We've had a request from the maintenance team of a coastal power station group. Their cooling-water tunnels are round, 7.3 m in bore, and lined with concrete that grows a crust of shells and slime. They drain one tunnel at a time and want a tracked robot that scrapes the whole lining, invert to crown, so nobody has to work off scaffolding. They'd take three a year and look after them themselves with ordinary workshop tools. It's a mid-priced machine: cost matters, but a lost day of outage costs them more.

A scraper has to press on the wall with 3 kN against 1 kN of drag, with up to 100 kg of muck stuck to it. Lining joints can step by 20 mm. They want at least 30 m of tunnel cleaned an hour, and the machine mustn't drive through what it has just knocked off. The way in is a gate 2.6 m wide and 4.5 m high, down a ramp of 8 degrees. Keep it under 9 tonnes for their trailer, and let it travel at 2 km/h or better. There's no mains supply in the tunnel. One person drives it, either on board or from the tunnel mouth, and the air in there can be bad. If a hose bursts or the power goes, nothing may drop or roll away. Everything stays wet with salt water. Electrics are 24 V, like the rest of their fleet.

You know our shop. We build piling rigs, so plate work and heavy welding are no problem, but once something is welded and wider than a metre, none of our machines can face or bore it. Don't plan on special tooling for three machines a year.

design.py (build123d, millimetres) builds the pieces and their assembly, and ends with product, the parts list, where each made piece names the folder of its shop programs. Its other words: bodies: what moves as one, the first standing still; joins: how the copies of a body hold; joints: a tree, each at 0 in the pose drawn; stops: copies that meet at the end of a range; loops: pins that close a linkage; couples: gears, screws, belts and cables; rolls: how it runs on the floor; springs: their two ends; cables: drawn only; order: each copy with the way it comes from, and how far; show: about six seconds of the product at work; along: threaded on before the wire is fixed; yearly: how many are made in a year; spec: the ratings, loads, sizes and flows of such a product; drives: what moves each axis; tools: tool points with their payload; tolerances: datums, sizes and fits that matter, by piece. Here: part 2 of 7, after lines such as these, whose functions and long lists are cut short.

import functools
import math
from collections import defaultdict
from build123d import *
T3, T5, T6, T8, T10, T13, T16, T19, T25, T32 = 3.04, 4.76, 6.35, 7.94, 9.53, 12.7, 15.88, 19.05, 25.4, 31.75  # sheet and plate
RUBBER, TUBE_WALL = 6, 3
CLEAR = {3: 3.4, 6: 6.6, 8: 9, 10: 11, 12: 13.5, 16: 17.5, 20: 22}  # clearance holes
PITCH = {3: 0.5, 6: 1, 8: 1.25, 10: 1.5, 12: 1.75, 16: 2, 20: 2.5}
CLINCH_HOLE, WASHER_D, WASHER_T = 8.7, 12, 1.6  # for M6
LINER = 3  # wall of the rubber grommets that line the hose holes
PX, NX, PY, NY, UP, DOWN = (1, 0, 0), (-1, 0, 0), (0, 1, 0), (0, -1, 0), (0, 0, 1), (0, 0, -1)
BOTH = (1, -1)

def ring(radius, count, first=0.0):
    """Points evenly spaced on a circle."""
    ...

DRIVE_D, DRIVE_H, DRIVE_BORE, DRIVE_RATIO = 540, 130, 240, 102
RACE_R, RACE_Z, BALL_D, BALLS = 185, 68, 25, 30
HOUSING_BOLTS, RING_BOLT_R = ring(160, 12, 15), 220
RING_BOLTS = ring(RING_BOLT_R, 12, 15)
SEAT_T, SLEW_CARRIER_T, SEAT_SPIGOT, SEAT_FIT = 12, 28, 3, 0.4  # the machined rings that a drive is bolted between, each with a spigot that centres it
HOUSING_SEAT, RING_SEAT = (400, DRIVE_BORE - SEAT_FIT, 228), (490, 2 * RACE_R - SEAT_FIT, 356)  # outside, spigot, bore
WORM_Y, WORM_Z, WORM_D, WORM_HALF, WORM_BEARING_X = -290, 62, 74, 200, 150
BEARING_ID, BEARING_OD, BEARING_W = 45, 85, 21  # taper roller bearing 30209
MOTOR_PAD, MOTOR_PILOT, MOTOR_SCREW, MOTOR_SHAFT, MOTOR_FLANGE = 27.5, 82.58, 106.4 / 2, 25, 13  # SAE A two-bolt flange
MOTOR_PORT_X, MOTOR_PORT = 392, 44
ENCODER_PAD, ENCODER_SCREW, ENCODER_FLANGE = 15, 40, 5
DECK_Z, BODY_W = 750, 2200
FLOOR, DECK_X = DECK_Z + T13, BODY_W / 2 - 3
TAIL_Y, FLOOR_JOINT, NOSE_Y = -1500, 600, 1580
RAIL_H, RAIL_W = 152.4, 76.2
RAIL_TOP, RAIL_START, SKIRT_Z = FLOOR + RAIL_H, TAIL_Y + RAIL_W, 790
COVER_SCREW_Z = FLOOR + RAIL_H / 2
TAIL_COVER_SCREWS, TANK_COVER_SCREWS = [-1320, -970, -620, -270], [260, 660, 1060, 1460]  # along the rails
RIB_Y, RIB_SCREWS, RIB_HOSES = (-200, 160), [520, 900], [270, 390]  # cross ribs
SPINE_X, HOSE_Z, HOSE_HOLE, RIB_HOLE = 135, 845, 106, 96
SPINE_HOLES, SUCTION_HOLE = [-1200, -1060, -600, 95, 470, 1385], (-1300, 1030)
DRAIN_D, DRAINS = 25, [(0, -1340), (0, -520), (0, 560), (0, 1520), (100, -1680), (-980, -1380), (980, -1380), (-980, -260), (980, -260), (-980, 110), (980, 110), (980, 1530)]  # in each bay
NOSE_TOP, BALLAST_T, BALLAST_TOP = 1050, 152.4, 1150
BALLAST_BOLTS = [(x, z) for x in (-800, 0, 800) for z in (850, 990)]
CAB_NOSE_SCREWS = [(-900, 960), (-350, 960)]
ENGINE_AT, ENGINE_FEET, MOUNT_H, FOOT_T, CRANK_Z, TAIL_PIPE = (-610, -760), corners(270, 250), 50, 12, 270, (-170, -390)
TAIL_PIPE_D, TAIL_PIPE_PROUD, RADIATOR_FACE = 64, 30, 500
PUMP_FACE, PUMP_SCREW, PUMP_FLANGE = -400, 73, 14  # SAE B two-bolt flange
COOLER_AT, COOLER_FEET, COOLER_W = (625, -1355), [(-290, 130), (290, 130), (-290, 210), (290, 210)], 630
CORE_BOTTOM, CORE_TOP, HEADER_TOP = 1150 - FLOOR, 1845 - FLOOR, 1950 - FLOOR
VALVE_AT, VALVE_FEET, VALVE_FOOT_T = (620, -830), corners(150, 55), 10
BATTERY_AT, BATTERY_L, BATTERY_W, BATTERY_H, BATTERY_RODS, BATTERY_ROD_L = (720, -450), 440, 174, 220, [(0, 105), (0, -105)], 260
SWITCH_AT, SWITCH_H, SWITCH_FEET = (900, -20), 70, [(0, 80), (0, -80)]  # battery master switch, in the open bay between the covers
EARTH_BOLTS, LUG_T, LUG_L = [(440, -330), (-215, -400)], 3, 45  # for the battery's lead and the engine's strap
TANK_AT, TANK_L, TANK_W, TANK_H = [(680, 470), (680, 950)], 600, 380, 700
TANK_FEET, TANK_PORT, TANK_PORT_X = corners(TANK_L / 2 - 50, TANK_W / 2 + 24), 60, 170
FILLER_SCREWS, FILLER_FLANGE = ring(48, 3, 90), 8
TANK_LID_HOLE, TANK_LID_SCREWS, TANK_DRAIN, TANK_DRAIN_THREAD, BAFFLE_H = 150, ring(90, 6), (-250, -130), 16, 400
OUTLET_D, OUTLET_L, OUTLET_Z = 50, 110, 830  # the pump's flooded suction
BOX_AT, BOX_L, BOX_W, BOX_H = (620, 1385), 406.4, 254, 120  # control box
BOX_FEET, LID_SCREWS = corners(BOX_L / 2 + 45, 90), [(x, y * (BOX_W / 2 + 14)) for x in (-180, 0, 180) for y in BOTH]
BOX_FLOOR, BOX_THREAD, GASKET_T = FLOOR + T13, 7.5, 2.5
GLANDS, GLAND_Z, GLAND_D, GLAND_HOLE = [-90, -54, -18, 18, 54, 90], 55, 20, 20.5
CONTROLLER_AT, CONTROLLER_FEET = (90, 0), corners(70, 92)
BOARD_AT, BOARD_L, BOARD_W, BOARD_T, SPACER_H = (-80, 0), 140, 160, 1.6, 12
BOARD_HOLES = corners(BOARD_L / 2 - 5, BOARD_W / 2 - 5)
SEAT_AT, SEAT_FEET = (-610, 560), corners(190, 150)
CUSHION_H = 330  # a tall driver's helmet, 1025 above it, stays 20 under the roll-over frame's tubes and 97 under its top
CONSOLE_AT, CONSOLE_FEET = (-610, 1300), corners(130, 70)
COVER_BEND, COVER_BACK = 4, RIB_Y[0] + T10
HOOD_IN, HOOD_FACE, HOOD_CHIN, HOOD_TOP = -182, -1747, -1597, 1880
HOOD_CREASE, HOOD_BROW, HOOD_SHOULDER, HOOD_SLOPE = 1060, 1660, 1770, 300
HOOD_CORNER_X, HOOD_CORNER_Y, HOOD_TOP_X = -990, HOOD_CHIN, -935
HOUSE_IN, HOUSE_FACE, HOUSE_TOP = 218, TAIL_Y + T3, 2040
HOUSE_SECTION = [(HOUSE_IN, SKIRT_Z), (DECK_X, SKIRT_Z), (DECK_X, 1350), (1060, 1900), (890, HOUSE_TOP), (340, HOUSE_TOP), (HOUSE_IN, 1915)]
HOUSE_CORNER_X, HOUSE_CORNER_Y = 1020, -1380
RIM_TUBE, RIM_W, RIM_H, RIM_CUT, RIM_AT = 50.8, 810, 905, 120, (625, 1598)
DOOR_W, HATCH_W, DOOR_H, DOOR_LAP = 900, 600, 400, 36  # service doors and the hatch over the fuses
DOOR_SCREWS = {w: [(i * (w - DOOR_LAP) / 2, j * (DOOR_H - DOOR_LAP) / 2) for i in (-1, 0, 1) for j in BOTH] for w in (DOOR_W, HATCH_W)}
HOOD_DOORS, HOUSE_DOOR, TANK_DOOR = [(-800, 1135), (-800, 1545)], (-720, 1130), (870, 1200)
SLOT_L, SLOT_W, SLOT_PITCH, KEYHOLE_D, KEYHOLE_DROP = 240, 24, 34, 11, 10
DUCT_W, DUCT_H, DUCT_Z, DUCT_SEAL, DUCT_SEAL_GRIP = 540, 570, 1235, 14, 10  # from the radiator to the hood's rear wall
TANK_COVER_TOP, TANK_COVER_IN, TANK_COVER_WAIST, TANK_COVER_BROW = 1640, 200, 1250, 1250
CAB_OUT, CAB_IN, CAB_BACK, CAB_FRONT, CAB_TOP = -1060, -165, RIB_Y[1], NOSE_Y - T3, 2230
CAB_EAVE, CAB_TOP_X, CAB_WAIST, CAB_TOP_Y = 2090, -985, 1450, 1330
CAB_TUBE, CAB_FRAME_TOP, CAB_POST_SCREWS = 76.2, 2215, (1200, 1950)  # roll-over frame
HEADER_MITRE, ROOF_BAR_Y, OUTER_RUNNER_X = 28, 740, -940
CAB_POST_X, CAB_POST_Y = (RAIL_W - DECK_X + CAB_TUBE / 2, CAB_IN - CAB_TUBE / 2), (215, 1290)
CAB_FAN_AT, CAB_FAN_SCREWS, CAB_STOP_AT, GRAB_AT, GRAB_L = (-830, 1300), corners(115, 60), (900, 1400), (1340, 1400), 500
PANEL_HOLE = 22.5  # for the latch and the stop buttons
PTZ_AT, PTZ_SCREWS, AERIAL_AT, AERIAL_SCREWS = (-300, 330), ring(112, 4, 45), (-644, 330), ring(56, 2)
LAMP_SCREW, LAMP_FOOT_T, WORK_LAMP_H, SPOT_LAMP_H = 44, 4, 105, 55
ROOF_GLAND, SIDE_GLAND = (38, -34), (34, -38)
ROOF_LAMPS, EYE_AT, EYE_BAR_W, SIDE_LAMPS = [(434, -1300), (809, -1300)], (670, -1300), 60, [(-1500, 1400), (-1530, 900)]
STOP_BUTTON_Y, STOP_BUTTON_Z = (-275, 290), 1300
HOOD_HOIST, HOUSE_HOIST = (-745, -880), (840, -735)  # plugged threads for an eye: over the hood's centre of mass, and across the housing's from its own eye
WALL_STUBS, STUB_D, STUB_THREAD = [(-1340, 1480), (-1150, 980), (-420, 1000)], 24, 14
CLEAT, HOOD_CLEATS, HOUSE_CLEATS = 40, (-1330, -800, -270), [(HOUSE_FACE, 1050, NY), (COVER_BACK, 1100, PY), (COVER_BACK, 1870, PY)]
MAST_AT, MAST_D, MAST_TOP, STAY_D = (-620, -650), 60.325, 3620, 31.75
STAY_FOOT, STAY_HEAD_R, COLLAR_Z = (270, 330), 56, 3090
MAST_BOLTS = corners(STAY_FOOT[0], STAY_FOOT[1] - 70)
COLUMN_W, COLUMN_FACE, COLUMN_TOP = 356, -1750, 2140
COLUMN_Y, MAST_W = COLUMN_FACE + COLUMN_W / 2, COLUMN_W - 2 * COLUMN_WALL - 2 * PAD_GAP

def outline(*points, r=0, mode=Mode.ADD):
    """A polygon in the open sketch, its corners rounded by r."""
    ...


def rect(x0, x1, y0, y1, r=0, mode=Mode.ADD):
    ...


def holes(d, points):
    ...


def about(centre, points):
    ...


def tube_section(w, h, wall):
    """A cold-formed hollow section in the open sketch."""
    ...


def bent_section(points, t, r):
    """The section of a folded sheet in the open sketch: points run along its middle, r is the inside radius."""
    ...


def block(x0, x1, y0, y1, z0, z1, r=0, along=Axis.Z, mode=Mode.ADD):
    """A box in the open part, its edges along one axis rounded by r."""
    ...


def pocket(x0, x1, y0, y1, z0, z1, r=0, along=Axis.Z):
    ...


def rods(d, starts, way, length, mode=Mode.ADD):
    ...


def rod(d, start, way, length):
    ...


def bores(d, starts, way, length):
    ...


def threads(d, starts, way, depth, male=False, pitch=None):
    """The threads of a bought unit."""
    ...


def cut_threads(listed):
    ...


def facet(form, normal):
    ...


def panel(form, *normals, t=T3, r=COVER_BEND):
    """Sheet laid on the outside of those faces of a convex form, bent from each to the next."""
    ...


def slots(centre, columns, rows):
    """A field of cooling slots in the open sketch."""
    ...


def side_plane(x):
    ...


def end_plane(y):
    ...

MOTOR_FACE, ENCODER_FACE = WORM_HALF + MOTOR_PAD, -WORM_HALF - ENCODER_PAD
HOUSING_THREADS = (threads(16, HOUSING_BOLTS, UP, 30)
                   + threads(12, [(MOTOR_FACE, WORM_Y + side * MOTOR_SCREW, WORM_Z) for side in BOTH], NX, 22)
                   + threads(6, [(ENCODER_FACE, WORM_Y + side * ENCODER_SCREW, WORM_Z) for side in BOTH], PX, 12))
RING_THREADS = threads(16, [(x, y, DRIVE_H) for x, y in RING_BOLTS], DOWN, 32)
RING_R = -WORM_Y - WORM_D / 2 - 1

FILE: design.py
def drive_seat(outside, spigot, bore, bolts, t=SEAT_T):
    """Faced as a single piece and never welded, as no mill of the shop takes the frames. Its back, z = 0, is bedded on steel-filled epoxy, which takes up the frame's warp
    while the ring is held flat on a jig; once that has set, the drive's bolts clamp ring and bed, at 15 MPa."""
    with BuildPart() as part:
        with BuildSketch(Plane.XZ):
            outline((bore / 2, 0), (outside / 2, 0), (outside / 2, t), (spigot / 2, t), (spigot / 2, t + SEAT_SPIGOT), (bore / 2, t + SEAT_SPIGOT))
        revolve(axis=Axis.Z)
        bores(CLEAR[16], bolts, UP, t)
    return part.part


def make_chassis_carrier():
    return drive_seat(*HOUSING_SEAT, HOUSING_BOLTS, SLEW_CARRIER_T)


def make_deck_carrier():
    return drive_seat(*RING_SEAT, RING_BOLTS, SLEW_CARRIER_T)


def make_housing_seat():
    return drive_seat(*HOUSING_SEAT, HOUSING_BOLTS)


def make_ring_seat():
    return drive_seat(*RING_SEAT, RING_BOLTS)


def make_drive_housing():
    """Base, inner race and worm housing; z = 0 is the face that is bolted down."""
    with BuildPart() as part:
        rod(DRIVE_D, (0, 0, 0), UP, DRIVE_H - 18)
        rod(120, (-WORM_HALF, WORM_Y, WORM_Z), PX, 2 * WORM_HALF)
        rod(104, (-WORM_HALF, WORM_Y, WORM_Z), NX, ENCODER_PAD)
        block(-WORM_HALF + 30, WORM_HALF - 30, WORM_Y, -180, 8, DRIVE_H - 22)
        block(WORM_HALF, MOTOR_FACE, WORM_Y - 68, WORM_Y + 68, WORM_Z - 54, WORM_Z + 54, 35, Axis.X)
        rod(10, (WORM_BEARING_X, WORM_Y - 55, WORM_Z), NY, 20)  # grease nipple
        with BuildSketch(Plane.XZ):
            rect(0, DRIVE_BORE / 2, 0, DRIVE_H)
            rect(RACE_R - 0.05, RING_R + 3, 25, DRIVE_H)
            rect(RING_R, DRIVE_D / 2, DRIVE_H - 18, DRIVE_H)
            with Locations((RACE_R, RACE_Z)):
                Circle(BALL_D / 2 + 0.1)
        revolve(axis=Axis.Z, mode=Mode.SUBTRACT)
        bores(BEARING_OD, [(-WORM_BEARING_X - BEARING_W, WORM_Y, WORM_Z)], PX, 2 * (WORM_BEARING_X + BEARING_W))
        bores(BEARING_ID + 1, [(ENCODER_FACE, WORM_Y, WORM_Z)], PX, MOTOR_FACE - ENCODER_FACE)
        bores(MOTOR_PILOT, [(MOTOR_FACE, WORM_Y, WORM_Z)], NX, 10)
        cut_threads(HOUSING_THREADS)
    return part.part


def make_drive_ring():
    """Outer race with the worm wheel on its rim: the output."""
    with BuildPart() as part:
        with BuildSketch(Plane.XZ):
            rect(RACE_R + 0.05, RING_R, 25.1, DRIVE_H)
            holes(BALL_D + 0.2, [(RACE_R, RACE_Z)])
        revolve(axis=Axis.Z)
        cut_threads(RING_THREADS)
    return part.part


def make_drive_balls():
    with BuildPart() as part:
        with Locations((0, 0, RACE_Z)):
            Torus(RACE_R, 4)
            with PolarLocations(RACE_R, BALLS, 180 / BALLS):
                Sphere(BALL_D / 2 - 0.1)
    return part.part


def make_drive_seal():
    with BuildPart() as part:
        with BuildSketch(Plane.XZ):
            outline((RING_R + 0.1, DRIVE_H - 10), (RING_R + 6, DRIVE_H - 18), (DRIVE_D / 2 - 3, DRIVE_H - 18), (DRIVE_D / 2 - 3, DRIVE_H - 13), (RING_R + 0.1, DRIVE_H - 6))
        revolve(axis=Axis.Z)
    return part.part


WORM_END = MOTOR_FACE - 12


def make_drive_worm():
    """Along x, with a seat for the encoder's magnet, and a bore for the motor whose keyway is DIN 6885, 8 D10, drawn at its narrowest."""
    with BuildPart() as part:
        rod(BEARING_ID - 0.06, (ENCODER_FACE + 2, 0, 0), PX, WORM_END - ENCODER_FACE - 2)
        rod(56, (0.1 - WORM_BEARING_X, 0, 0), PX, 2 * WORM_BEARING_X - 0.2)
        rod(WORM_D, (-70, 0, 0), PX, 140)
        bores(MOTOR_SHAFT + 0.04, [(WORM_END, 0, 0)], NX, 50)
        pocket(WORM_END - 50, WORM_END, -4.02, 4.02, 0, 28.3 - MOTOR_SHAFT / 2)
        bores(6.1, [(ENCODER_FACE + 2, 0, 0)], PX, 3)
    return part.part


def make_worm_bearing():
    with BuildPart() as part:
        with BuildSketch(Plane.XZ):
            outline((BEARING_ID / 2, 0), (29, 0), (29, 3), (37, 3), (37, 0), (BEARING_OD / 2, 0), (BEARING_OD / 2, BEARING_W), (35, BEARING_W),
                    (35, BEARING_W - 2), (BEARING_ID / 2, BEARING_W - 2))
        revolve(axis=Axis.Z)
    return part.part


def make_orbit_motor():
    """x = 0 is the flange's face."""
    with BuildPart() as part:
        block(0, MOTOR_FLANGE, -66, 66, -46, 46, 35, Axis.X)
        rod(MOTOR_PILOT - 0.05, (0, 0, 0), NX, 6)
        rod(76, (0, 0, 0), PX, 60)
        block(55, 142, -41, 41, -46, 46, 14, Axis.X)
        block(142, 186, -MOTOR_PORT, MOTOR_PORT, -40, 40, 5, Axis.Y)  # dual counterbalance valve
        bores(MOTOR_SHAFT + 0.1, [(-6, 0, 0)], PX, 100)
        bores(62, [(89.9, 0, 0)], PX, 45.2)
        bores(CLEAR[12], [(0, side * MOTOR_SCREW, 0) for side in BOTH], PX, MOTOR_FLANGE)
    return part.part


def make_orbit_motor_shaft():
    """With its key, DIN 6885 8 x 7 h9, drawn at its widest."""
    with BuildPart() as part:
        rod(MOTOR_SHAFT, (-56, 0, 0), PX, 150)
        rod(60, (90, 0, 0), PX, 45)
        block(-52, -20, -4, 4, 0, MOTOR_SHAFT / 2 + 3)
    return part.part


def make_encoder():
    with BuildPart() as part:
        block(0, -ENCODER_FLANGE, -48, 48, -30, 30, 20, Axis.X)
        rod(58, (0, 0, 0), NX, 50)
        rod(14, (-50, 0, 0), NX, 14)  # M12 plug
        bores(CLEAR[6], [(0, side * ENCODER_SCREW, 0) for side in BOTH], NX, ENCODER_FLANGE)
    return part.part


# ================================================================ deck
def make_tail_floor():
    half, chin = COLUMN_W / 2, HOOD_CHIN + 0.5
    with BuildPart() as part:
        with BuildSketch():
            outline((-DECK_X, -FLOOR_JOINT), (-DECK_X, chin), (-half, chin), (-half, COLUMN_FACE - 12), (half + 12, COLUMN_FACE - 12),
                    (half + 12, TAIL_Y), (DECK_X, TAIL_Y), (DECK_X, -FLOOR_JOINT))
            floor_holes(-2000, -FLOOR_JOINT)
        extrude(amount=T13)
    return part.part


def make_middle_floor():
    with BuildPart() as part:
        with BuildSketch():
            Rectangle(2 * DECK_X, 2 * FLOOR_JOINT)
            floor_holes(-FLOOR_JOINT, FLOOR_JOINT)
            holes(CLEAR[16], ring(RING_BOLT_R, 12))
            holes(150, [(0, 0)])
        extrude(amount=T13)
    return part.part


def make_nose_floor():
    with BuildPart() as part:
        with BuildSketch():
            rect(-DECK_X, DECK_X, FLOOR_JOINT, NOSE_Y)
            floor_holes(FLOOR_JOINT, NOSE_Y)
        extrude(amount=T13)
    return part.part


def floor_holes(y0, y1):
    """The drains, and the holes for the units that stand on the floor between y0 and y1."""
    sizes = {DRAIN_D: DRAINS, 44: about(TANK_DRAIN, TANK_AT), 12: about(ENGINE_AT, ENGINE_FEET), CLEAR[8]: about(BATTERY_AT, BATTERY_RODS), 6: about(SWITCH_AT, SWITCH_FEET),
             10: EARTH_BOLTS + [p for at, feet in ((COOLER_AT, COOLER_FEET), (VALVE_AT, VALVE_FEET), (BOX_AT, BOX_FEET), (SEAT_AT, SEAT_FEET), (CONSOLE_AT, CONSOLE_FEET),
                                                   *[(at, TANK_FEET) for at in TANK_AT]) for p in about(at, feet)]}
    for d, points in sizes.items():
        if here := [p for p in points if y0 < p[1] < y1]:
            holes(d, here)


def side_rail(side, screws):
    with BuildPart() as part:
        with BuildSketch(end_plane(RAIL_START)):
            tube_section(RAIL_W, RAIL_H, T10)
        extrude(amount=RAIL_START - NOSE_Y)
        bores(8, [(side * RAIL_W / 2, y, 0) for y in screws], (-side, 0, 0), T10)
    return part.part


def make_left_rail():
    return side_rail(-1, TAIL_COVER_SCREWS)


def make_right_rail():
    return side_rail(1, TAIL_COVER_SCREWS + TANK_COVER_SCREWS)


def make_tail_rail():
    with BuildPart() as part:
        with BuildSketch(side_plane(COLUMN_W / 2)):
            tube_section(RAIL_W, RAIL_H, T10)
        extrude(amount=DECK_X - T5 - COLUMN_W / 2)
    return part.part


def make_rail_cap():
    with BuildPart() as part:
        with BuildSketch(Plane.YZ):
            RectangleRounded(RAIL_W, RAIL_H, 2 * T10)
            holes(6.5, [(0, -50)])  # vent and drain
        extrude(amount=T5)
    return part.part


def make_spine_web():
    back = COLUMN_FACE + COLUMN_W
    with BuildPart() as part:
        with BuildSketch(Plane.YZ):
            outline((back, FLOOR), (NOSE_Y, FLOOR), (NOSE_Y, 1000), (300, 1060), (-300, 1060), (back + 100, 1550), (back, 1550))
            holes(HOSE_HOLE, [*[(y, HOSE_Z) for y in SPINE_HOLES], SUCTION_HOLE])
        extrude(amount=T16 / 2, both=True)
    return part.part


def make_deck_rib():
    with BuildPart() as part:
        with BuildSketch(Plane.XZ):
            rect(SPINE_X + T16, DECK_X - RAIL_W, FLOOR, RAIL_TOP)
            holes(RIB_HOLE, [(x, HOSE_Z) for x in RIB_HOSES])
            holes(8, [(x, COVER_SCREW_Z) for x in RIB_SCREWS])
        extrude(amount=T10 / 2, both=True)
    return part.part


def make_nose_plate():
    with BuildPart() as part:
        with BuildSketch(Plane.XZ):
            rect(-DECK_X, DECK_X, DECK_Z, NOSE_TOP, 10)
            holes(16, BALLAST_BOLTS)
            holes(8, CAB_NOSE_SCREWS)
        extrude(amount=-T19)
    return part.part


def make_ballast():
    """Balances the hub and the arms, so that the robot stands on a slope of 10 degrees with its deck turned across the tracks."""
    with BuildPart() as part:
        with BuildSketch(Plane.XZ):
            outline((-DECK_X, DECK_Z), (DECK_X, DECK_Z), (DECK_X, NOSE_TOP), (DECK_X - 150, BALLAST_TOP), (150 - DECK_X, BALLAST_TOP), (-DECK_X, NOSE_TOP), r=30)
            holes(CLEAR[16], BALLAST_BOLTS)
        extrude(amount=-BALLAST_T)
    return part.part


def make_lashing_eye():
    with BuildPart() as part:
        with BuildSketch(Plane.XZ):
            rect(-45, 45, -48, 0)
            with Locations((0, -48)):
                Circle(45)
            holes(40, [(0, -48)])
        extrude(amount=T16 / 2, both=True)
    return part.part


# ================================================================ power unit
ENGINE_THREADS = threads(12, [(side * PUMP_SCREW, PUMP_FACE, CRANK_Z) for side in BOTH], PY, 25)


def make_engine():
    """Diesel power pack; z = 0 is the floor."""
    outlet = HOOD_TOP + TAIL_PIPE_PROUD - FLOOR
    with BuildPart() as part:
        block(-150, 150, -300, 300, 200, 560, 20)
        block(-125, 125, -250, 250, 70, 200, 30, Axis.Y)  # sump
        block(-130, 130, -285, 285, 560, 660, 15)
        block(-60, 100, -270, 270, 660, 720, 20, Axis.Y)  # rocker cover
        rod(400, (0, -300, CRANK_Z), NY, -300 - PUMP_FACE)  # flywheel housing
        for x, y in ENGINE_FEET:
            block(x * 0.4, x * 1.15, y - 40, y + 40, MOUNT_H, MOUNT_H + FOOT_T)
            block(x * 0.4, x * 0.62, y - 40, y + 40, MOUNT_H, 260)
        rod(130, (205, 50, 470), PY, 150)  # alternator
        rod(100, (190, -200, 290), PY, 200)  # starter
        rod(170, (190, -220, 760), PY, 380)  # air cleaner
        block(120, 200, -100, 100, 600, 700, 15, Axis.Y)
        rod(200, (-170, -260, 790), PY, 480)  # particle filter and silencer
        block(-200, -120, -150, 150, 590, 720, 15, Axis.Y)
        rod(60, (*TAIL_PIPE, 790), PY, 140)
        rod(TAIL_PIPE_D, (*TAIL_PIPE, 750), UP, outlet - 750)  # through the hood's roof, clear of the tracks and the cab's door
        rod(TAIL_PIPE_D + 8, (*TAIL_PIPE, outlet), UP, 3)  # rain flap
        rod(140, (0, 300, 450), PY, 50)
        rod(440, (0, 345, 450), PY, 65)  # fan cowl
        block(-290, 290, 410, RADIATOR_FACE, 130, 780, 15, Axis.Y)  # radiator
        bores(101.6, [(0, PUMP_FACE, CRANK_Z)], PY, 30)
        bores(360, [(0, PUMP_FACE + 30, CRANK_Z)], PY, 59.9)
        bores(70.1, [(0, PUMP_FACE, CRANK_Z)], PY, 680)
        bores(CLEAR[12], [(x, y, MOUNT_H) for x, y in ENGINE_FEET], UP, FOOT_T)
        cut_threads(ENGINE_THREADS)
    return part.part


def splines(d, start, length, mode=Mode.ADD):
    """SAE B shaft end of 13 teeth, along y."""
    with BuildSketch(end_plane(start)) as teeth:
        Circle(d / 2 - 1.8)
        with PolarLocations(d / 2 - 1.5, 13):
            Rectangle(3, d - 19.7)
    extrude(teeth.sketch, amount=-length, mode=mode)


def make_flywheel():
    """With the crankshaft and the pump's coupling; y = 0 is the pump's face."""
    with BuildPart() as part:
        rod(340, (0, 40, 0), PY, 49.8)
        rod(70, (0, 12, 0), PY, 667.9)
        splines(22.3, 12, 32, Mode.SUBTRACT)
    return part.part


MOUNT_THREADS = threads(12, [(0, 0, 0)], DOWN, 12, male=True) + threads(12, [(0, 0, MOUNT_H)], DOWN, 20)


def make_engine_mount():
    with BuildPart() as part:
        rod(75, (0, 0, 0), UP, MOUNT_H)
        cut_threads(MOUNT_THREADS)
    return part.part


def make_pump():
    with BuildPart() as part:
        block(-88, 88, -PUMP_FLANGE, 0, -60, 60, 40, Axis.Y)
        rod(101.5, (0, 0, 0), PY, 9.5)
        rod(110, (0, 0, 0), NY, 70)
        block(-55, 55, -220, -60, -85, 85, 20, Axis.Y)
        block(-30, 30, -190, -90, 85, 130, 5)  # load-sensing control
        rod(80, (0, -220, 0), NY, 70)  # pilot pump
        bores(CLEAR[12], [(side * PUMP_SCREW, 0, 0) for side in BOTH], NY, PUMP_FLANGE)
        bores(25.05, [(0, 10, 0)], NY, 280)
        bores(90.2, [(0, -99.9, 0)], NY, 80.2)
    return part.part


def make_pump_shaft():
    """With the barrel of nine pistons."""
    with BuildPart() as part:
        rod(25, (0, 10, 0), NY, 275)
        rod(90, (0, -100, 0), NY, 80)
        bores(17, [(x, -100, z) for x, z in ring(32, 9)], NY, 60)
        splines(22.2, 10, 31)
    return part.part


def make_cooler_frame():
    """Header tanks, legs and fan of the oil cooler; z = 0 is the floor."""
    half = COOLER_W / 2
    with BuildPart() as part:
        block(-half, half, -60, 60, CORE_TOP, HEADER_TOP, 8, Axis.X)
        block(-half, half, -60, 60, CORE_BOTTOM - 70, CORE_BOTTOM, 8, Axis.X)
        rod(50, (0, 0, HEADER_TOP), UP, 30)
        block(-28, 28, -66, 60, CORE_TOP, HEADER_TOP + 4, 8, Axis.X)  # strap
        rod(40, (0, -60, CORE_TOP + 50), NY, 25)  # sight glass
        for z in (CORE_BOTTOM + 90, CORE_TOP - 260):  # clips of the core
            block(half, half + 14, -62, 90, z - 40, z + 40)
        block(-half, half, 60, 90, CORE_BOTTOM - 40, CORE_TOP + 40)
        rod(560, (0, 90, (CORE_BOTTOM + CORE_TOP) / 2), PY, 60)
        rod(120, (0, 150, (CORE_BOTTOM + CORE_TOP) / 2), PY, 100)
        for side in BOTH:
            block(side * half, side * (half - 50), 10, 70, 0, CORE_BOTTOM - 60)
            block(side * half, side * (half - 50), 10, 235, 0, VALVE_FOOT_T)
        bores(CLEAR[10], COOLER_FEET, UP, VALVE_FOOT_T)
    return part.part


def make_cooler_core():
    with BuildPart() as part:
        block(-COOLER_W / 2, COOLER_W / 2, -56, 60, CORE_BOTTOM, CORE_TOP)
    return part.part


def make_valve_bank():
    with BuildPart() as part:
        block(-170, 170, -75, 75, 0, VALVE_FOOT_T, 10)
        sections = [48 * k for k in range(-2, 3)]
        block(-128, 128, -60, 60, VALVE_FOOT_T, 100)
        for x in sections:
            block(x - 22, x + 22, -70, 70, 20, 130, 4)
        rods(38, [(x, -125, 70) for x in sections], PY, 250)  # solenoids
        rods(24, [(x, side * 30, 130) for x in sections for side in BOTH], UP, 20)  # work ports
        bores(CLEAR[10], VALVE_FEET, UP, VALVE_FOOT_T)
    return part.part


def make_battery():
    with BuildPart() as part:
        block(-BATTERY_L / 2, BATTERY_L / 2, -BATTERY_W / 2, BATTERY_W / 2, 0, BATTERY_H, 8)
        rods(18, [(side * 170, 45, BATTERY_H) for side in BOTH], UP, 18)
    return part.part


def make_battery_tray():
    with BuildPart() as part:
        with BuildSketch():
            RectangleRounded(BATTERY_L + 50, BATTERY_W + 70, 20)
            RectangleRounded(BATTERY_L + 0.6, BATTERY_W + 0.6, 6, mode=Mode.SUBTRACT)
            holes(CLEAR[10], BATTERY_RODS)
        extrude(amount=T10)
    return part.part


def make_battery_bar():
    with BuildPart() as part:
        with BuildSketch():
            RectangleRounded(50, 250, 10)
            holes(CLEAR[8], BATTERY_RODS)
        extrude(amount=T6)
    return part.part


def make_master_switch():
    with BuildPart() as part:
        block(-40, 40, -92, 92, 0, LAMP_FOOT_T, 10)
        block(-55, 55, -65, 65, 0, SWITCH_H, 10)
        rod(44, (22, 0, SWITCH_H), UP, 12)
        block(14, 30, -32, 32, SWITCH_H + 12, SWITCH_H + 36, 5)  # handle
        bores(CLEAR[6], SWITCH_FEET, UP, LAMP_FOOT_T)
    return part.part


def make_cable_lug():
    with BuildPart() as part:
        block(-11, 11, -11, 20, 0, LUG_T, 8)
        rod(14, (0, 16, 8), PY, LUG_L - 16)
        bores(CLEAR[10], [(0, 0, 0)], UP, LUG_T)
    return part.part


def make_tank_base():
    with BuildPart() as part:
        with BuildSketch():
            RectangleRounded(TANK_L + 30, TANK_W + 84, 15)
            holes(CLEAR[10], TANK_FEET)
            holes(TANK_DRAIN_THREAD, [TANK_DRAIN])
        extrude(amount=T6)
    return part.part


def corner_wall(length, width, height):
    """Two sides of a box, with one bend."""
    x, y = (length - T3) / 2, (width - T3) / 2
    with BuildPart() as part:
        with BuildSketch():
            bent_section([(T3 / 2 - x, -y), (x, -y), (x, y - T3 / 2)], T3, COVER_BEND)
        extrude(amount=height)
    return part.part


def make_tank_wall():
    """Two of these close a tank."""
    return corner_wall(TANK_L, TANK_W, TANK_H)


def make_tank_outlet_wall():
    with BuildPart() as part:
        add(make_tank_wall())
        bores(OUTLET_D, [(TANK_L / 2, 0, OUTLET_Z - FLOOR - T6)], NX, T3)
    return part.part


def make_tank_baffle():
    """Between the return and the outlet; its cut corners let the tank drain."""
    half = TANK_W / 2 - T3
    with BuildPart() as part:
        with BuildSketch(Plane.YZ):
            outline((50 - half, 0), (half - 50, 0), (half, 50), (half, BAFFLE_H), (-half, BAFFLE_H), (-half, 50))
        extrude(amount=T3 / 2, both=True)
    return part.part


def make_suction_valve():
    """z = 0 is welded to the tank."""
    with BuildPart() as part:
        rod(66, (0, 0, 0), UP, OUTLET_L)
        rod(88, (0, 0, 25), UP, 60)
        rod(22, (0, 0, 55), PX, 62)
        block(58, 64, -11, 11, 42, 170, 4, Axis.X)  # lever
        bores(OUTLET_D, [(0, 0, 0)], UP, OUTLET_L)
    return part.part


DRAIN_PLUG_THREADS = threads(TANK_DRAIN_THREAD, [(0, 0, 0)], DOWN, 8, male=True, pitch=1.5)


def make_drain_plug():
    """DIN 908."""
    with BuildPart() as part:
        rod(21, (0, 0, 0), UP, 5)
        cut_threads(DRAIN_PLUG_THREADS)
        with BuildSketch(Plane.XY.offset(5)):
            RegularPolygon(4, 6, major_radius=False)
        extrude(amount=-7.5, mode=Mode.SUBTRACT)
    return part.part


def make_tank_lid():
    with BuildPart() as part:
        rod(204, (0, 0, 0), UP, FILLER_FLANGE)
        rod(TANK_LID_HOLE - 2, (0, 0, 0), DOWN, 4)
        bores(CLEAR[6], TANK_LID_SCREWS, UP, FILLER_FLANGE)
    return part.part


def make_tank_top():
    with BuildPart() as part:
        with BuildSketch():
            RectangleRounded(TANK_L + 12, TANK_W + 12, 12)
            holes(TANK_LID_HOLE, [(0, 0)])
            holes(6, TANK_LID_SCREWS)
            for side in BOTH:
                holes(TANK_PORT, [(side * TANK_PORT_X, 0)])
                holes(6, about((side * TANK_PORT_X, 0), FILLER_SCREWS))
        extrude(amount=T6)
    return part.part


def tank_fitting(depth, head):
    with BuildPart() as part:
        rod(116, (0, 0, 0), UP, FILLER_FLANGE)
        rod(TANK_PORT - 2, (0, 0, -depth), UP, depth + head)
        rod(76, (0, 0, head - 35), UP, 35)
        bores(CLEAR[6], FILLER_SCREWS, UP, FILLER_FLANGE)
    return part.part


def make_filler():
    return tank_fitting(120, 70)


def make_tank_filter():
    return tank_fitting(TANK_H - 50, 90)


# ================================================================ controls
BOX_THREADS = {6: about(CONTROLLER_AT, CONTROLLER_FEET), 3: about(BOARD_AT, BOARD_HOLES)}


def make_control_box_base():
    with BuildPart() as part:
        with BuildSketch():
            RectangleRounded(BOX_L + 130, BOX_W + 24, 15)
            holes(CLEAR[10], BOX_FEET)
        extrude(amount=T13)
        for d, points in BOX_THREADS.items():  # blind, so that the box stays tight
            bores(d, [(*p, T13) for p in points], DOWN, BOX_THREAD)
            bores(d - PITCH[d], [(*p, T13) for p in points], DOWN, BOX_THREAD + 2 * PITCH[d])
    return part.part


def make_control_box_wall():
    with BuildPart() as part:
        with BuildSketch():
            tube_section(BOX_L, BOX_W, T5)
        extrude(amount=BOX_H)
        bores(GLAND_HOLE, [(-BOX_L / 2, y, GLAND_Z) for y in GLANDS], PX, T5)
    return part.part


def lid_outline(screw_hole):
    RectangleRounded(BOX_L + 24, BOX_W + 56, 15)
    holes(screw_hole, LID_SCREWS)


def make_control_box_rim():
    with BuildPart() as part:
        with BuildSketch():
            lid_outline(6)
            RectangleRounded(BOX_L - 2 * T5, BOX_W - 2 * T5, T5, mode=Mode.SUBTRACT)
        extrude(amount=T6)
    return part.part


def make_control_box_gasket():
    """The lid squeezes it down to the washers that lie in its holes."""
    with BuildPart() as part:
        with BuildSketch():
            lid_outline(WASHER_D + 0.4)
            RectangleRounded(BOX_L - 2 * T5, BOX_W - 2 * T5, T5, mode=Mode.SUBTRACT)
        extrude(amount=GASKET_T)
    return part.part


def make_control_box_lid():
    with BuildPart() as part:
        with BuildSketch():
            lid_outline(CLEAR[6])
        extrude(amount=T3)
    return part.part


GLAND_THREADS = threads(GLAND_D, [(0, 0, 0)], DOWN, 12, male=True, pitch=1.5)
GLAND_NUT_THREADS = threads(GLAND_D, [(0, 0, 0)], UP, 6, pitch=1.5)


def make_gland():
    with BuildPart() as part:
        with BuildSketch():
            RegularPolygon(12, 6, major_radius=False)
        extrude(amount=5)
        rod(23, (0, 0, 5), UP, 20)
        cut_threads(GLAND_THREADS)
        bores(13, [(0, 0, -12)], UP, 37)
    return part.part


def thin_nut(flats, height, thread):
    with BuildPart() as part:
        with BuildSketch():
            RegularPolygon(flats / 2, 6, major_radius=False)
        extrude(amount=height)
        cut_threads(thread)
    return part.part


def make_gland_nut():
    return thin_nut(24, 6, GLAND_NUT_THREADS)


def make_controller():
    with BuildPart() as part:
        block(-85, 85, -102, 102, 0, LAMP_FOOT_T, 8)
        block(-80, 80, -80, 80, 0, 45, 8)
        block(-70, -35, -55, 55, 45, 65, 4)  # keyed plug
        bores(CLEAR[6], CONTROLLER_FEET, UP, LAMP_FOOT_T)
    return part.part


def make_driver_board():
    with BuildPart() as part:
        with BuildSketch():
            Rectangle(BOARD_L, BOARD_W)
            holes(3.2, BOARD_HOLES)
        extrude(amount=BOARD_T)
    return part.part


SPACER_THREADS = threads(3, [(0, 0, 0)], DOWN, 6, male=True) + threads(3, [(0, 0, SPACER_H)], DOWN, 7)


def make_board_spacer():
    with BuildPart() as part:
        with BuildSketch():
            RegularPolygon(2.75, 6, major_radius=False)
        extrude(amount=SPACER_H)
        cut_threads(SPACER_THREADS)
    return part.part


def make_seat():
    with BuildPart() as part:
        block(-215, 215, -175, 175, 0, VALVE_FOOT_T, 15)
        block(-140, 140, -130, 130, 0, CUSHION_H - 110, 20)
        block(-160, 160, -170, 290, CUSHION_H - 110, CUSHION_H, 40, Axis.X)
        block(-165, 165, -270, -160, CUSHION_H - 70, 1000, 60, Axis.Y)
        block(-110, 110, -260, -170, 960, 1140, 45, Axis.Y)
        bores(CLEAR[10], SEAT_FEET, UP, VALVE_FOOT_T)
    return part.part


def make_console():
    desk = CUSHION_H + 250
    with BuildPart() as part:
        block(-155, 155, -95, 95, 0, VALVE_FOOT_T, 15)
        block(-60, 60, -50, 50, 0, desk - 50, 15)
        block(-110, 110, -150, 60, desk - 70, desk, 20)
        block(-170, 170, 15, 50, desk - 10, desk + 210, 12, Axis.Y)  # display
        rods(30, [(side * 70, -90, desk) for side in BOTH], UP, 130)  # joysticks
        bores(CLEAR[10], CONSOLE_FEET, UP, VALVE_FOOT_T)
    return part.part


PANEL_THREADS = threads(22, [(0, 0, 0)], DOWN, 14, male=True, pitch=1.5)
PANEL_NUT_THREADS = threads(22, [(0, 0, 0)], UP, 7, pitch=1.5)

def make_stop_button():
    with BuildPart() as part:
        with BuildSketch(Plane.XZ):
            outline((0, -45), (9, -45), (9, -14), (11, -14), (11, 0), (16, 0), (16, 10), (11, 10), (11, 20), (22, 20), (22, 27), (14, 33), (0, 34))
        revolve(axis=Axis.Z)
    return part.part


def make_panel_nut():
    return thin_nut(27, 7, PANEL_NUT_THREADS)


# ================================================================ lamps and cameras: they stand on z = 0, and the lamps look along +x
def lamp_foot():
    block(-LAMP_SCREW - 10, LAMP_SCREW + 10, -16, 16, 0, LAMP_FOOT_T, 8)
    bores(CLEAR[6], [(side * LAMP_SCREW, 0, 0) for side in BOTH], UP, LAMP_FOOT_T)


def make_work_lamp():
    with BuildPart() as part:
        lamp_foot()
        rod(26, (0, 0, 0), UP, WORK_LAMP_H)
        block(-20, 24, -45, 45, WORK_LAMP_H - 45, WORK_LAMP_H + 45, 14, Axis.X)
        for y in range(-30, 31, 15):
            block(-34, -20, y - 2, y + 2, WORK_LAMP_H - 36, WORK_LAMP_H + 36)
    return part.part


def make_work_lamp_lens():
    with BuildPart() as part:
        block(24, 34, -40, 40, WORK_LAMP_H - 40, WORK_LAMP_H + 40, 11, Axis.X)
    return part.part


def make_spot_lamp():
    with BuildPart() as part:
        lamp_foot()
        rod(22, (0, 0, 0), UP, SPOT_LAMP_H)
        rod(70, (-15, 0, SPOT_LAMP_H), PX, 40)
        rod(50, (-32, 0, SPOT_LAMP_H), PX, 20)
    return part.part


def make_spot_lamp_lens():
    with BuildPart() as part:
        rod(62, (25, 0, SPOT_LAMP_H), PX, 9)
    return part.part


def make_reflector():
    with BuildPart() as part:
        rod(44, (0, 0, 0), UP, 6)
        chamfer(part.edges().sort_by(Axis.Z)[-1], 2)
    return part.part


def make_dome_camera():
    with BuildPart() as part:
        with BuildSketch(Plane.XZ):
            outline((0, 0), (124, 0), (124, LAMP_FOOT_T), (100, LAMP_FOOT_T), (100, 190), (80, 215), (72, 270), (100, 330), (102, 420), (80, 480), (45, 505), (0, 510))
        revolve(axis=Axis.Z)
        rod(90, (0, 60, 385), PY, 55)
        bores(CLEAR[6], PTZ_SCREWS, UP, LAMP_FOOT_T)
    return part.part


def make_aerial():
    with BuildPart() as part:
        with BuildSketch(Plane.XZ):
            outline((0, 0), (68, 0), (68, LAMP_FOOT_T), (46, LAMP_FOOT_T), (36, 110), (14, 140), (14, 480), (0, 485))
        revolve(axis=Axis.Z)
        bores(CLEAR[6], AERIAL_SCREWS, UP, LAMP_FOOT_T)
    return part.part


EYE_THREADS = threads(20, [(0, 0, 0)], DOWN, 30, male=True)


def make_lifting_eye():
    """DIN 580 M20."""
    with BuildPart() as part:
        rod(40, (0, 0, 0), UP, 16)
        with Locations(Plane.XZ * Pos(0, 44)):
            Torus(28, 8)
        cut_threads(EYE_THREADS)
    return part.part


# ================================================================ covers
def cover_form(end_view, side_view, plan=None):
    """The room inside a cover, from its three outlines."""
    with BuildPart() as form:
        with BuildSketch(Plane.XZ):
            outline(*end_view)
        extrude(amount=3000, both=True)
        for plane, points in ((Plane.YZ, side_view), (Plane.XY, plan)):
            if points:
                with BuildSketch(plane):
                    outline(*points)
                extrude(amount=3000, both=True, mode=Mode.INTERSECT)
    return form.part


@functools.cache
def hood_form():
    return cover_form(
        [(-DECK_X, DECK_Z), (HOOD_IN, DECK_Z), (HOOD_IN, HOOD_TOP), (HOOD_TOP_X, HOOD_TOP), (-DECK_X, HOOD_SHOULDER)],
        [(HOOD_CHIN, DECK_Z), (COVER_BACK, DECK_Z), (COVER_BACK, HOOD_TOP), (HOOD_FACE + HOOD_SLOPE, HOOD_TOP), (HOOD_FACE, HOOD_BROW), (HOOD_FACE, HOOD_CREASE)],
        [(-DECK_X, COVER_BACK), (-DECK_X, HOOD_CORNER_Y), (HOOD_CORNER_X, HOOD_FACE), (HOOD_IN, HOOD_FACE), (HOOD_IN, COVER_BACK)])


@functools.cache
def house_form():
    return cover_form(HOUSE_SECTION, None, [(HOUSE_IN, HOUSE_FACE), (HOUSE_CORNER_X, HOUSE_FACE), (DECK_X, HOUSE_CORNER_Y), (DECK_X, COVER_BACK), (HOUSE_IN, COVER_BACK)])


@functools.cache
def tank_cover_form():
    return cover_form([(TANK_COVER_IN, SKIRT_Z), (DECK_X, SKIRT_Z), (DECK_X, TANK_COVER_TOP - 130), (DECK_X - 130, TANK_COVER_TOP), (TANK_COVER_IN, TANK_COVER_TOP)],
                      [(CAB_BACK, SKIRT_Z), (CAB_FRONT, SKIRT_Z), (CAB_FRONT, TANK_COVER_WAIST), (TANK_COVER_BROW, TANK_COVER_TOP), (CAB_BACK, TANK_COVER_TOP)])


@functools.cache
def cab_form():
    return cover_form([(CAB_OUT, SKIRT_Z), (CAB_IN, SKIRT_Z), (CAB_IN, CAB_TOP), (CAB_TOP_X, CAB_TOP), (CAB_OUT, CAB_EAVE)],
                      [(CAB_BACK, SKIRT_Z), (CAB_FRONT, SKIRT_Z), (CAB_FRONT, CAB_WAIST), (CAB_TOP_Y, CAB_TOP), (CAB_BACK, CAB_TOP)])


def under_roof(normal):
    """The cab's form, cut so that the top edge of a wall that leans this way just meets the roof."""
    return cab_form().split(Plane.XY.offset(CAB_TOP - T3 * facet(cab_form(), normal).normal_at().Z), Keep.BOTTOM)


def trim_below(z, x0=-BODY_W, x1=BODY_W, y0=-BODY_W, y1=BODY_W):
    pocket(x0, x1, y0, y1, 0, z)


def door_plane(side, centre):
    """On the outside of a cover's side wall."""
    return Plane((side * (DECK_X + T3), *centre), x_dir=(0, side, 0), z_dir=(side, 0, 0))


def hatch_plane():
    middle = (BOX_AT[0], (CAB_FRONT + TANK_COVER_BROW) / 2, (TANK_COVER_WAIST + TANK_COVER_TOP) / 2)
    return Plane(middle, x_dir=NX, z_dir=(0, TANK_COVER_TOP - TANK_COVER_WAIST, CAB_FRONT - TANK_COVER_BROW)).offset(T3)


def service_opening(plane, width=DOOR_W):
    """The opening behind a service door, and the holes for its clinch nuts."""
    with BuildSketch(plane) as opening:
        RectangleRounded(width - 2 * DOOR_LAP, DOOR_H - 2 * DOOR_LAP, 25)
        with Locations(*DOOR_SCREWS[width]):
            Circle(CLINCH_HOLE / 2)
    extrude(plane * opening.sketch_local, amount=2 * T3, both=True, mode=Mode.SUBTRACT)


def rail_screw_holes(side, along):
    bores(CLEAR[8], [(side * DECK_X, y, COVER_SCREW_Z) for y in along], (side, 0, 0), T3)


def fit_to_rib(side, y):
    """An end wall lies against a cross rib: screw holes, a notch for the rail and one for the hoses."""
    bores(CLEAR[8], [(side * x, y - 10, COVER_SCREW_Z) for x in RIB_SCREWS], PY, 20)
    trim_below(RAIL_TOP + 1, side * (DECK_X - RAIL_W - 1), side * BODY_W)
    pocket(0, side * (RIB_HOSES[1] + 56), y - 10, y + 10, 0, HOSE_Z + 56, 20, Axis.Y)


def wall_stub(length):
    """Welded on the spine at z = 0; an inner wall is bolted to its end."""
    r = STUB_D / 2
    with BuildPart() as part:
        with BuildSketch(Plane.XZ):
            outline((0, 0), (r, 0), (r, length - 1), (r - 1, length), (0, length))
            blind_hole(8, STUB_THREAD, length)
        revolve(axis=Axis.Z)
    return part.part


def make_hood_stub():
    return wall_stub(-HOOD_IN - T3 - SPINE_X - T16)


def make_cooler_stub():
    return wall_stub(HOUSE_IN - T3 - SPINE_X - T16)


def make_wall_cleat():
    """Welded by one edge to an inner wall; the cover is bolted on its face at z = 0."""
    with BuildPart() as part:
        with BuildSketch():
            Rectangle(CLEAT, CLEAT)
            holes(8, [(0, 0)])
        extrude(amount=-T8)
    return part.part


def cleat_holes(way):
    bores(CLEAR[8], [(HOUSE_IN + CLEAT / 2, y, z) for y, z, out in HOUSE_CLEATS if out == way], way, T3)


def make_hoist_bar():
    """Under the hood's roof, between the sides of the mast's base."""
    with BuildPart() as part:
        with BuildSketch():
            with Locations((MAST_AT[0], HOOD_HOIST[1])):
                RectangleRounded(2 * STAY_FOOT[0] - 50, EYE_BAR_W, 8)
            holes(20, [HOOD_HOIST])
        extrude(amount=-T19)
    return part.part


def make_hood_nose():
    with BuildPart() as part:
        panel(hood_form(), (0, -1, -0.5), NY, (0, -0.6, 0.8))
    return part.part


def make_hood_corner():
    with BuildPart() as part:
        panel(hood_form(), (-0.8, -0.6, 0))
    return part.part


def make_hood_shell():
    with BuildPart() as part:
        panel(hood_form(), NX, (-0.6, 0, 0.8), UP)
        block(-DECK_X - T3, -DECK_X, HOOD_CORNER_Y, HOOD_CORNER_Y + 10, DECK_Z, HOOD_SHOULDER - 2 * COVER_BEND)  # meets the corner panel up to the bend's relief
        rail_screw_holes(-1, TAIL_COVER_SCREWS)
        for door in HOOD_DOORS:
            service_opening(door_plane(-1, door))
        bores(CLEAR[6], [(-DECK_X, y + side * LAMP_SCREW, z) for y, z in SIDE_LAMPS for side in BOTH], NX, T3)
        bores(GLAND_HOLE, [(-DECK_X, *p) for p in about(SIDE_GLAND, SIDE_LAMPS)], NX, T3)
        bores(PANEL_HOLE, [(-DECK_X, STOP_BUTTON_Y[0], STOP_BUTTON_Z)], NX, T3)
        bores(CLEAR[8], [(*p, HOOD_TOP) for p in about(MAST_AT, MAST_BOLTS)], UP, T3)
        bores(GLAND_HOLE, [(*MAST_AT, HOOD_TOP)], UP, T3)
        bores(TAIL_PIPE_D + 26, level(about(ENGINE_AT, [TAIL_PIPE]), HOOD_TOP), UP, T3)
        bores(CLEAR[8], [(HOOD_IN - CLEAT / 2, y, HOOD_TOP) for y in HOOD_CLEATS], UP, T3)
        bores(CLEAR[20], [(*HOOD_HOIST, HOOD_TOP)], UP, T3)
    return part.part


def make_hood_inner_wall():
    with BuildPart() as part:
        panel(hood_form(), PX)
        trim_below(FLOOR)
        trim_below(RAIL_TOP + 1, y0=RIB_Y[0] - 1)
        for y0, y1 in ((HOOD_FACE - 50, COLUMN_Y + 40), (SUCTION_HOLE[0], SPINE_HOLES[1] + 55), (SPINE_HOLES[2] - 55, SPINE_HOLES[2] + 55)):
            pocket(HOOD_IN - 10, HOOD_IN + 10, y0, y1, 0, HOSE_Z + 55, 20, Axis.X)  # for the lift pin and the hoses
        pocket(HOOD_IN - 10, HOOD_IN + 10, SUCTION_HOLE[0] - 55, SUCTION_HOLE[0] + 55, 0, SUCTION_HOLE[1] + 55, 20, Axis.X)
        bores(CLEAR[8], [(HOOD_IN, *p) for p in WALL_STUBS], PX, T3)
        with BuildSketch(side_plane(HOOD_IN)):
            slots((-720, 1660), 3, 8)  # with the doors' slots, 0.44 m2 of intake for a radiator of 0.38
        extrude(amount=10, both=True, mode=Mode.SUBTRACT)
    return part.part


def make_hood_rear_wall():
    with BuildPart() as part:
        panel(hood_form(), PY)
        trim_below(SKIRT_Z)
        fit_to_rib(-1, COVER_BACK)
        with BuildSketch(end_plane(COVER_BACK)), Locations((ENGINE_AT[0], DUCT_Z)):
            RectangleRounded(DUCT_W - 2 * T3, DUCT_H - 2 * T3, COVER_BEND)  # the radiator's outlet
        extrude(amount=10, both=True, mode=Mode.SUBTRACT)
    return part.part


DUCT_L = COVER_BACK - ENGINE_AT[1] - RADIATOR_FACE - DUCT_SEAL


def make_duct_wall():
    """Two of these lead the radiator's hot air out of the hood."""
    return corner_wall(DUCT_W, DUCT_H, DUCT_L)


def make_duct_seal():
    """Clipped on the duct's edge, which lies at z = 0; its bulb presses on the radiator."""
    with BuildPart() as part:
        with BuildSketch(Plane.XY.offset(-DUCT_SEAL_GRIP)):
            RectangleRounded(DUCT_W + 2 * LINER, DUCT_H + 2 * LINER, 10)
            RectangleRounded(DUCT_W - 2 * T3 - 2 * LINER, DUCT_H - 2 * T3 - 2 * LINER, 1, mode=Mode.SUBTRACT)
        extrude(amount=DUCT_SEAL_GRIP + DUCT_SEAL + 1.5)
        with BuildSketch():
            Rectangle(DUCT_W - 0.4, DUCT_H - 0.4)
            RectangleRounded(DUCT_W - 2 * T3 + 0.4, DUCT_H - 2 * T3 + 0.4, COVER_BEND, mode=Mode.SUBTRACT)
        extrude(amount=-DUCT_SEAL_GRIP, mode=Mode.SUBTRACT)
    return part.part


def door_outline(width):
    """In the open sketch, y upward. The two top corners are keyholes: the door hangs on their loosened screws."""
    RectangleRounded(width, DOOR_H, 20)
    hung = [(x, y) for x, y in DOOR_SCREWS[width] if x and y > 0]
    holes(CLEAR[6], [p for p in DOOR_SCREWS[width] if p not in hung])
    holes(KEYHOLE_D, about((0, -KEYHOLE_DROP), hung))
    with Locations(*about((0, -KEYHOLE_DROP / 2), hung)):
        SlotCenterToCenter(KEYHOLE_DROP, CLEAR[6], rotation=90, mode=Mode.SUBTRACT)


def make_service_door():
    with BuildPart() as part:
        with BuildSketch():
            door_outline(DOOR_W)
        extrude(amount=T3)
        with BuildSketch():
            slots((0, 0), 3, 9)
        extrude(amount=T3, mode=Mode.SUBTRACT)
    return part.part


def make_fuse_hatch():
    with BuildPart() as part:
        with BuildSketch():
            door_outline(HATCH_W)
            with Locations((0, DOOR_H / 2 - 70)):
                SlotOverall(120, 32, mode=Mode.SUBTRACT)  # hand hole
        extrude(amount=T3)
    return part.part


def rim_octagon(inset=0.0):
    """The corners of the cooler's rim, in x and z."""
    w, h, cut = RIM_W / 2 - inset, RIM_H / 2 - inset, RIM_CUT - inset * (2 - math.sqrt(2))
    return about(RIM_AT, [(w - cut, -h), (w, cut - h), (w, h - cut), (w - cut, h), (cut - w, h), (-w, h - cut), (-w, cut - h), (cut - w, -h)])


def make_cooler_front():
    with BuildPart() as part:
        panel(house_form(), NY)
        trim_below(RAIL_TOP)
        cleat_holes(NY)
        with BuildSketch(end_plane(HOUSE_FACE)):
            outline(*rim_octagon(RIM_TUBE - 6))
        extrude(amount=10, both=True, mode=Mode.SUBTRACT)
    return part.part


def make_cooler_corner():
    with BuildPart() as part:
        panel(house_form(), (0.8, -0.55, 0))
        trim_below(RAIL_TOP)
    return part.part


def make_cooler_shell():
    with BuildPart() as part:
        panel(house_form(), PX, (1, 0, 0.07), (0.65, 0, 0.75), UP)
        rail_screw_holes(1, TAIL_COVER_SCREWS)
        service_opening(door_plane(1, HOUSE_DOOR))
        bores(CLEAR[6], [(x, y + side * LAMP_SCREW, HOUSE_TOP) for x, y in ROOF_LAMPS for side in BOTH], UP, T3)
        bores(GLAND_HOLE, [(*p, HOUSE_TOP) for p in about(ROOF_GLAND, ROOF_LAMPS)], UP, T3)
        bores(CLEAR[20], level([EYE_AT, HOUSE_HOIST], HOUSE_TOP), UP, T3)
    return part.part


def make_cooler_inner_wall():
    with BuildPart() as part:
        panel(house_form(), NX, (-0.7, 0, 0.7))
        trim_below(RAIL_TOP)
        bores(CLEAR[8], [(HOUSE_IN, *p) for p in WALL_STUBS], NX, T3)
    return part.part


def make_cooler_rear_wall():
    with BuildPart() as part:
        panel(house_form(), PY)
        fit_to_rib(1, COVER_BACK)
        cleat_holes(PY)
        with BuildSketch(end_plane(COVER_BACK)):
            slots((RIM_AT[0] + 20, 1560), 3, 16)
        extrude(amount=10, both=True, mode=Mode.SUBTRACT)
    return part.part


def make_eye_bar():
    """Carries the lifting eye's pull to the housing's end walls. The eye lifts this housing alone: the robot is slung under its track frames."""
    with BuildPart() as part:
        with BuildSketch():
            rect(-EYE_BAR_W / 2, EYE_BAR_W / 2, HOUSE_FACE, COVER_BACK)
            x, y = HOUSE_HOIST[0] - EYE_AT[0], HOUSE_HOIST[1]
            rect(0, x + EYE_BAR_W / 2, y - EYE_BAR_W / 2, y + EYE_BAR_W / 2, 8)
            holes(20, [(0, EYE_AT[1]), (x, y)])
        extrude(amount=-T19)
    return part.part


def rim_tube(outer):
    """A length of the rim along x, mitred at both ends; its outer face is toward -y."""
    short = RIM_TUBE * math.tan(math.radians(22.5))
    with BuildPart() as part:
        with BuildSketch(Plane.YZ):
            tube_section(RIM_TUBE, RIM_TUBE, TUBE_WALL)
        extrude(amount=outer / 2, both=True)
        with BuildSketch():
            outline((-outer / 2, -RIM_TUBE / 2), (outer / 2, -RIM_TUBE / 2), (outer / 2 - short, RIM_TUBE / 2), (short - outer / 2, RIM_TUBE / 2))
        extrude(amount=RIM_TUBE, both=True, mode=Mode.INTERSECT)
    return part.part


def make_rim_rail():
    return rim_tube(RIM_W - 2 * RIM_CUT)


def make_rim_stile():
    return rim_tube(RIM_H - 2 * RIM_CUT)


def make_rim_corner():
    return rim_tube(RIM_CUT * math.sqrt(2))


def make_tank_cover_shell():
    with BuildPart() as part:
        panel(tank_cover_form(), PX, (1, 0, 1), UP)
        rail_screw_holes(1, TANK_COVER_SCREWS)
        service_opening(door_plane(1, TANK_DOOR))
        bores(PANEL_HOLE, [(DECK_X, STOP_BUTTON_Y[1], STOP_BUTTON_Z)], PX, T3)
        bores(130, [(x + side * TANK_PORT_X, y, TANK_COVER_TOP) for x, y in TANK_AT for side in BOTH], UP, T3)  # over the fillers and filters
    return part.part


def make_tank_cover_nose():
    with BuildPart() as part:
        panel(tank_cover_form(), PY, (0, 0.77, 0.64))
        trim_below(RAIL_TOP + 1)
        trim_below(NOSE_TOP, y0=CAB_FRONT - 1)
        service_opening(hatch_plane(), HATCH_W)
    return part.part


def make_tank_cover_inner_wall():
    with BuildPart() as part:
        panel(tank_cover_form(), NX)
        trim_below(RAIL_TOP)
    return part.part


def make_tank_cover_rear_wall():
    with BuildPart() as part:
        panel(tank_cover_form(), NY)
        fit_to_rib(1, CAB_BACK)
    return part.part


def cab_tube(length, screws=()):
    """A member of the roll-over frame, along z. The side load of 24 kN that this mass calls for bends a post with 150 MPa."""
    with BuildPart() as part:
        with BuildSketch():
            tube_section(CAB_TUBE, CAB_TUBE, T5)
        extrude(amount=length)
        if screws:
            bores(8, [(CAB_TUBE / 2, 0, z - FLOOR) for z in screws], NX, T5)
    return part.part


def make_cab_outer_post():
    return cab_tube(CAB_FRAME_TOP - CAB_TUBE - FLOOR)


def make_cab_inner_post():
    return cab_tube(CAB_FRAME_TOP - FLOOR, CAB_POST_SCREWS)


def header_end():
    """The header's outer end slopes with the cab's eave; x is upward."""
    slope = math.radians(HEADER_MITRE)
    return Plane((0, 0, CAB_TUBE / 2 * math.tan(slope)), x_dir=(math.cos(slope), 0, math.sin(slope)), z_dir=(math.sin(slope), 0, -math.cos(slope)))


def make_cab_header():
    """Lies on the outer post, and butts against the inner one."""
    with BuildPart() as part:
        add(cab_tube(CAB_POST_X[1] - CAB_POST_X[0]))
        split(bisect_by=header_end(), keep=Keep.BOTTOM)
    return part.part


def make_cab_header_cap():
    with BuildPart() as part:
        with BuildSketch():
            RectangleRounded(CAB_TUBE + T5, CAB_TUBE - T5, 8)
        extrude(amount=T5)
    return part.part


def make_cab_roof_bar():
    return cab_tube(CAB_POST_X[1] - OUTER_RUNNER_X - CAB_TUBE)


def make_cab_runner():
    return cab_tube(CAB_POST_Y[1] - CAB_POST_Y[0] - CAB_TUBE)


def make_cab_fan():
    """Blows filtered air into the cab; z = 0 is the wall's inside."""
    with BuildPart() as part:
        block(-128, 128, -75, 75, 0, LAMP_FOOT_T, 10)
        block(-100, 100, -75, 75, 0, 110, 12)
        for y in range(-50, 51, 20):
            pocket(-70, 70, y - 5, y + 5, 104, 110)  # outlet louvres
        bores(CLEAR[6], CAB_FAN_SCREWS, UP, LAMP_FOOT_T)
    return part.part
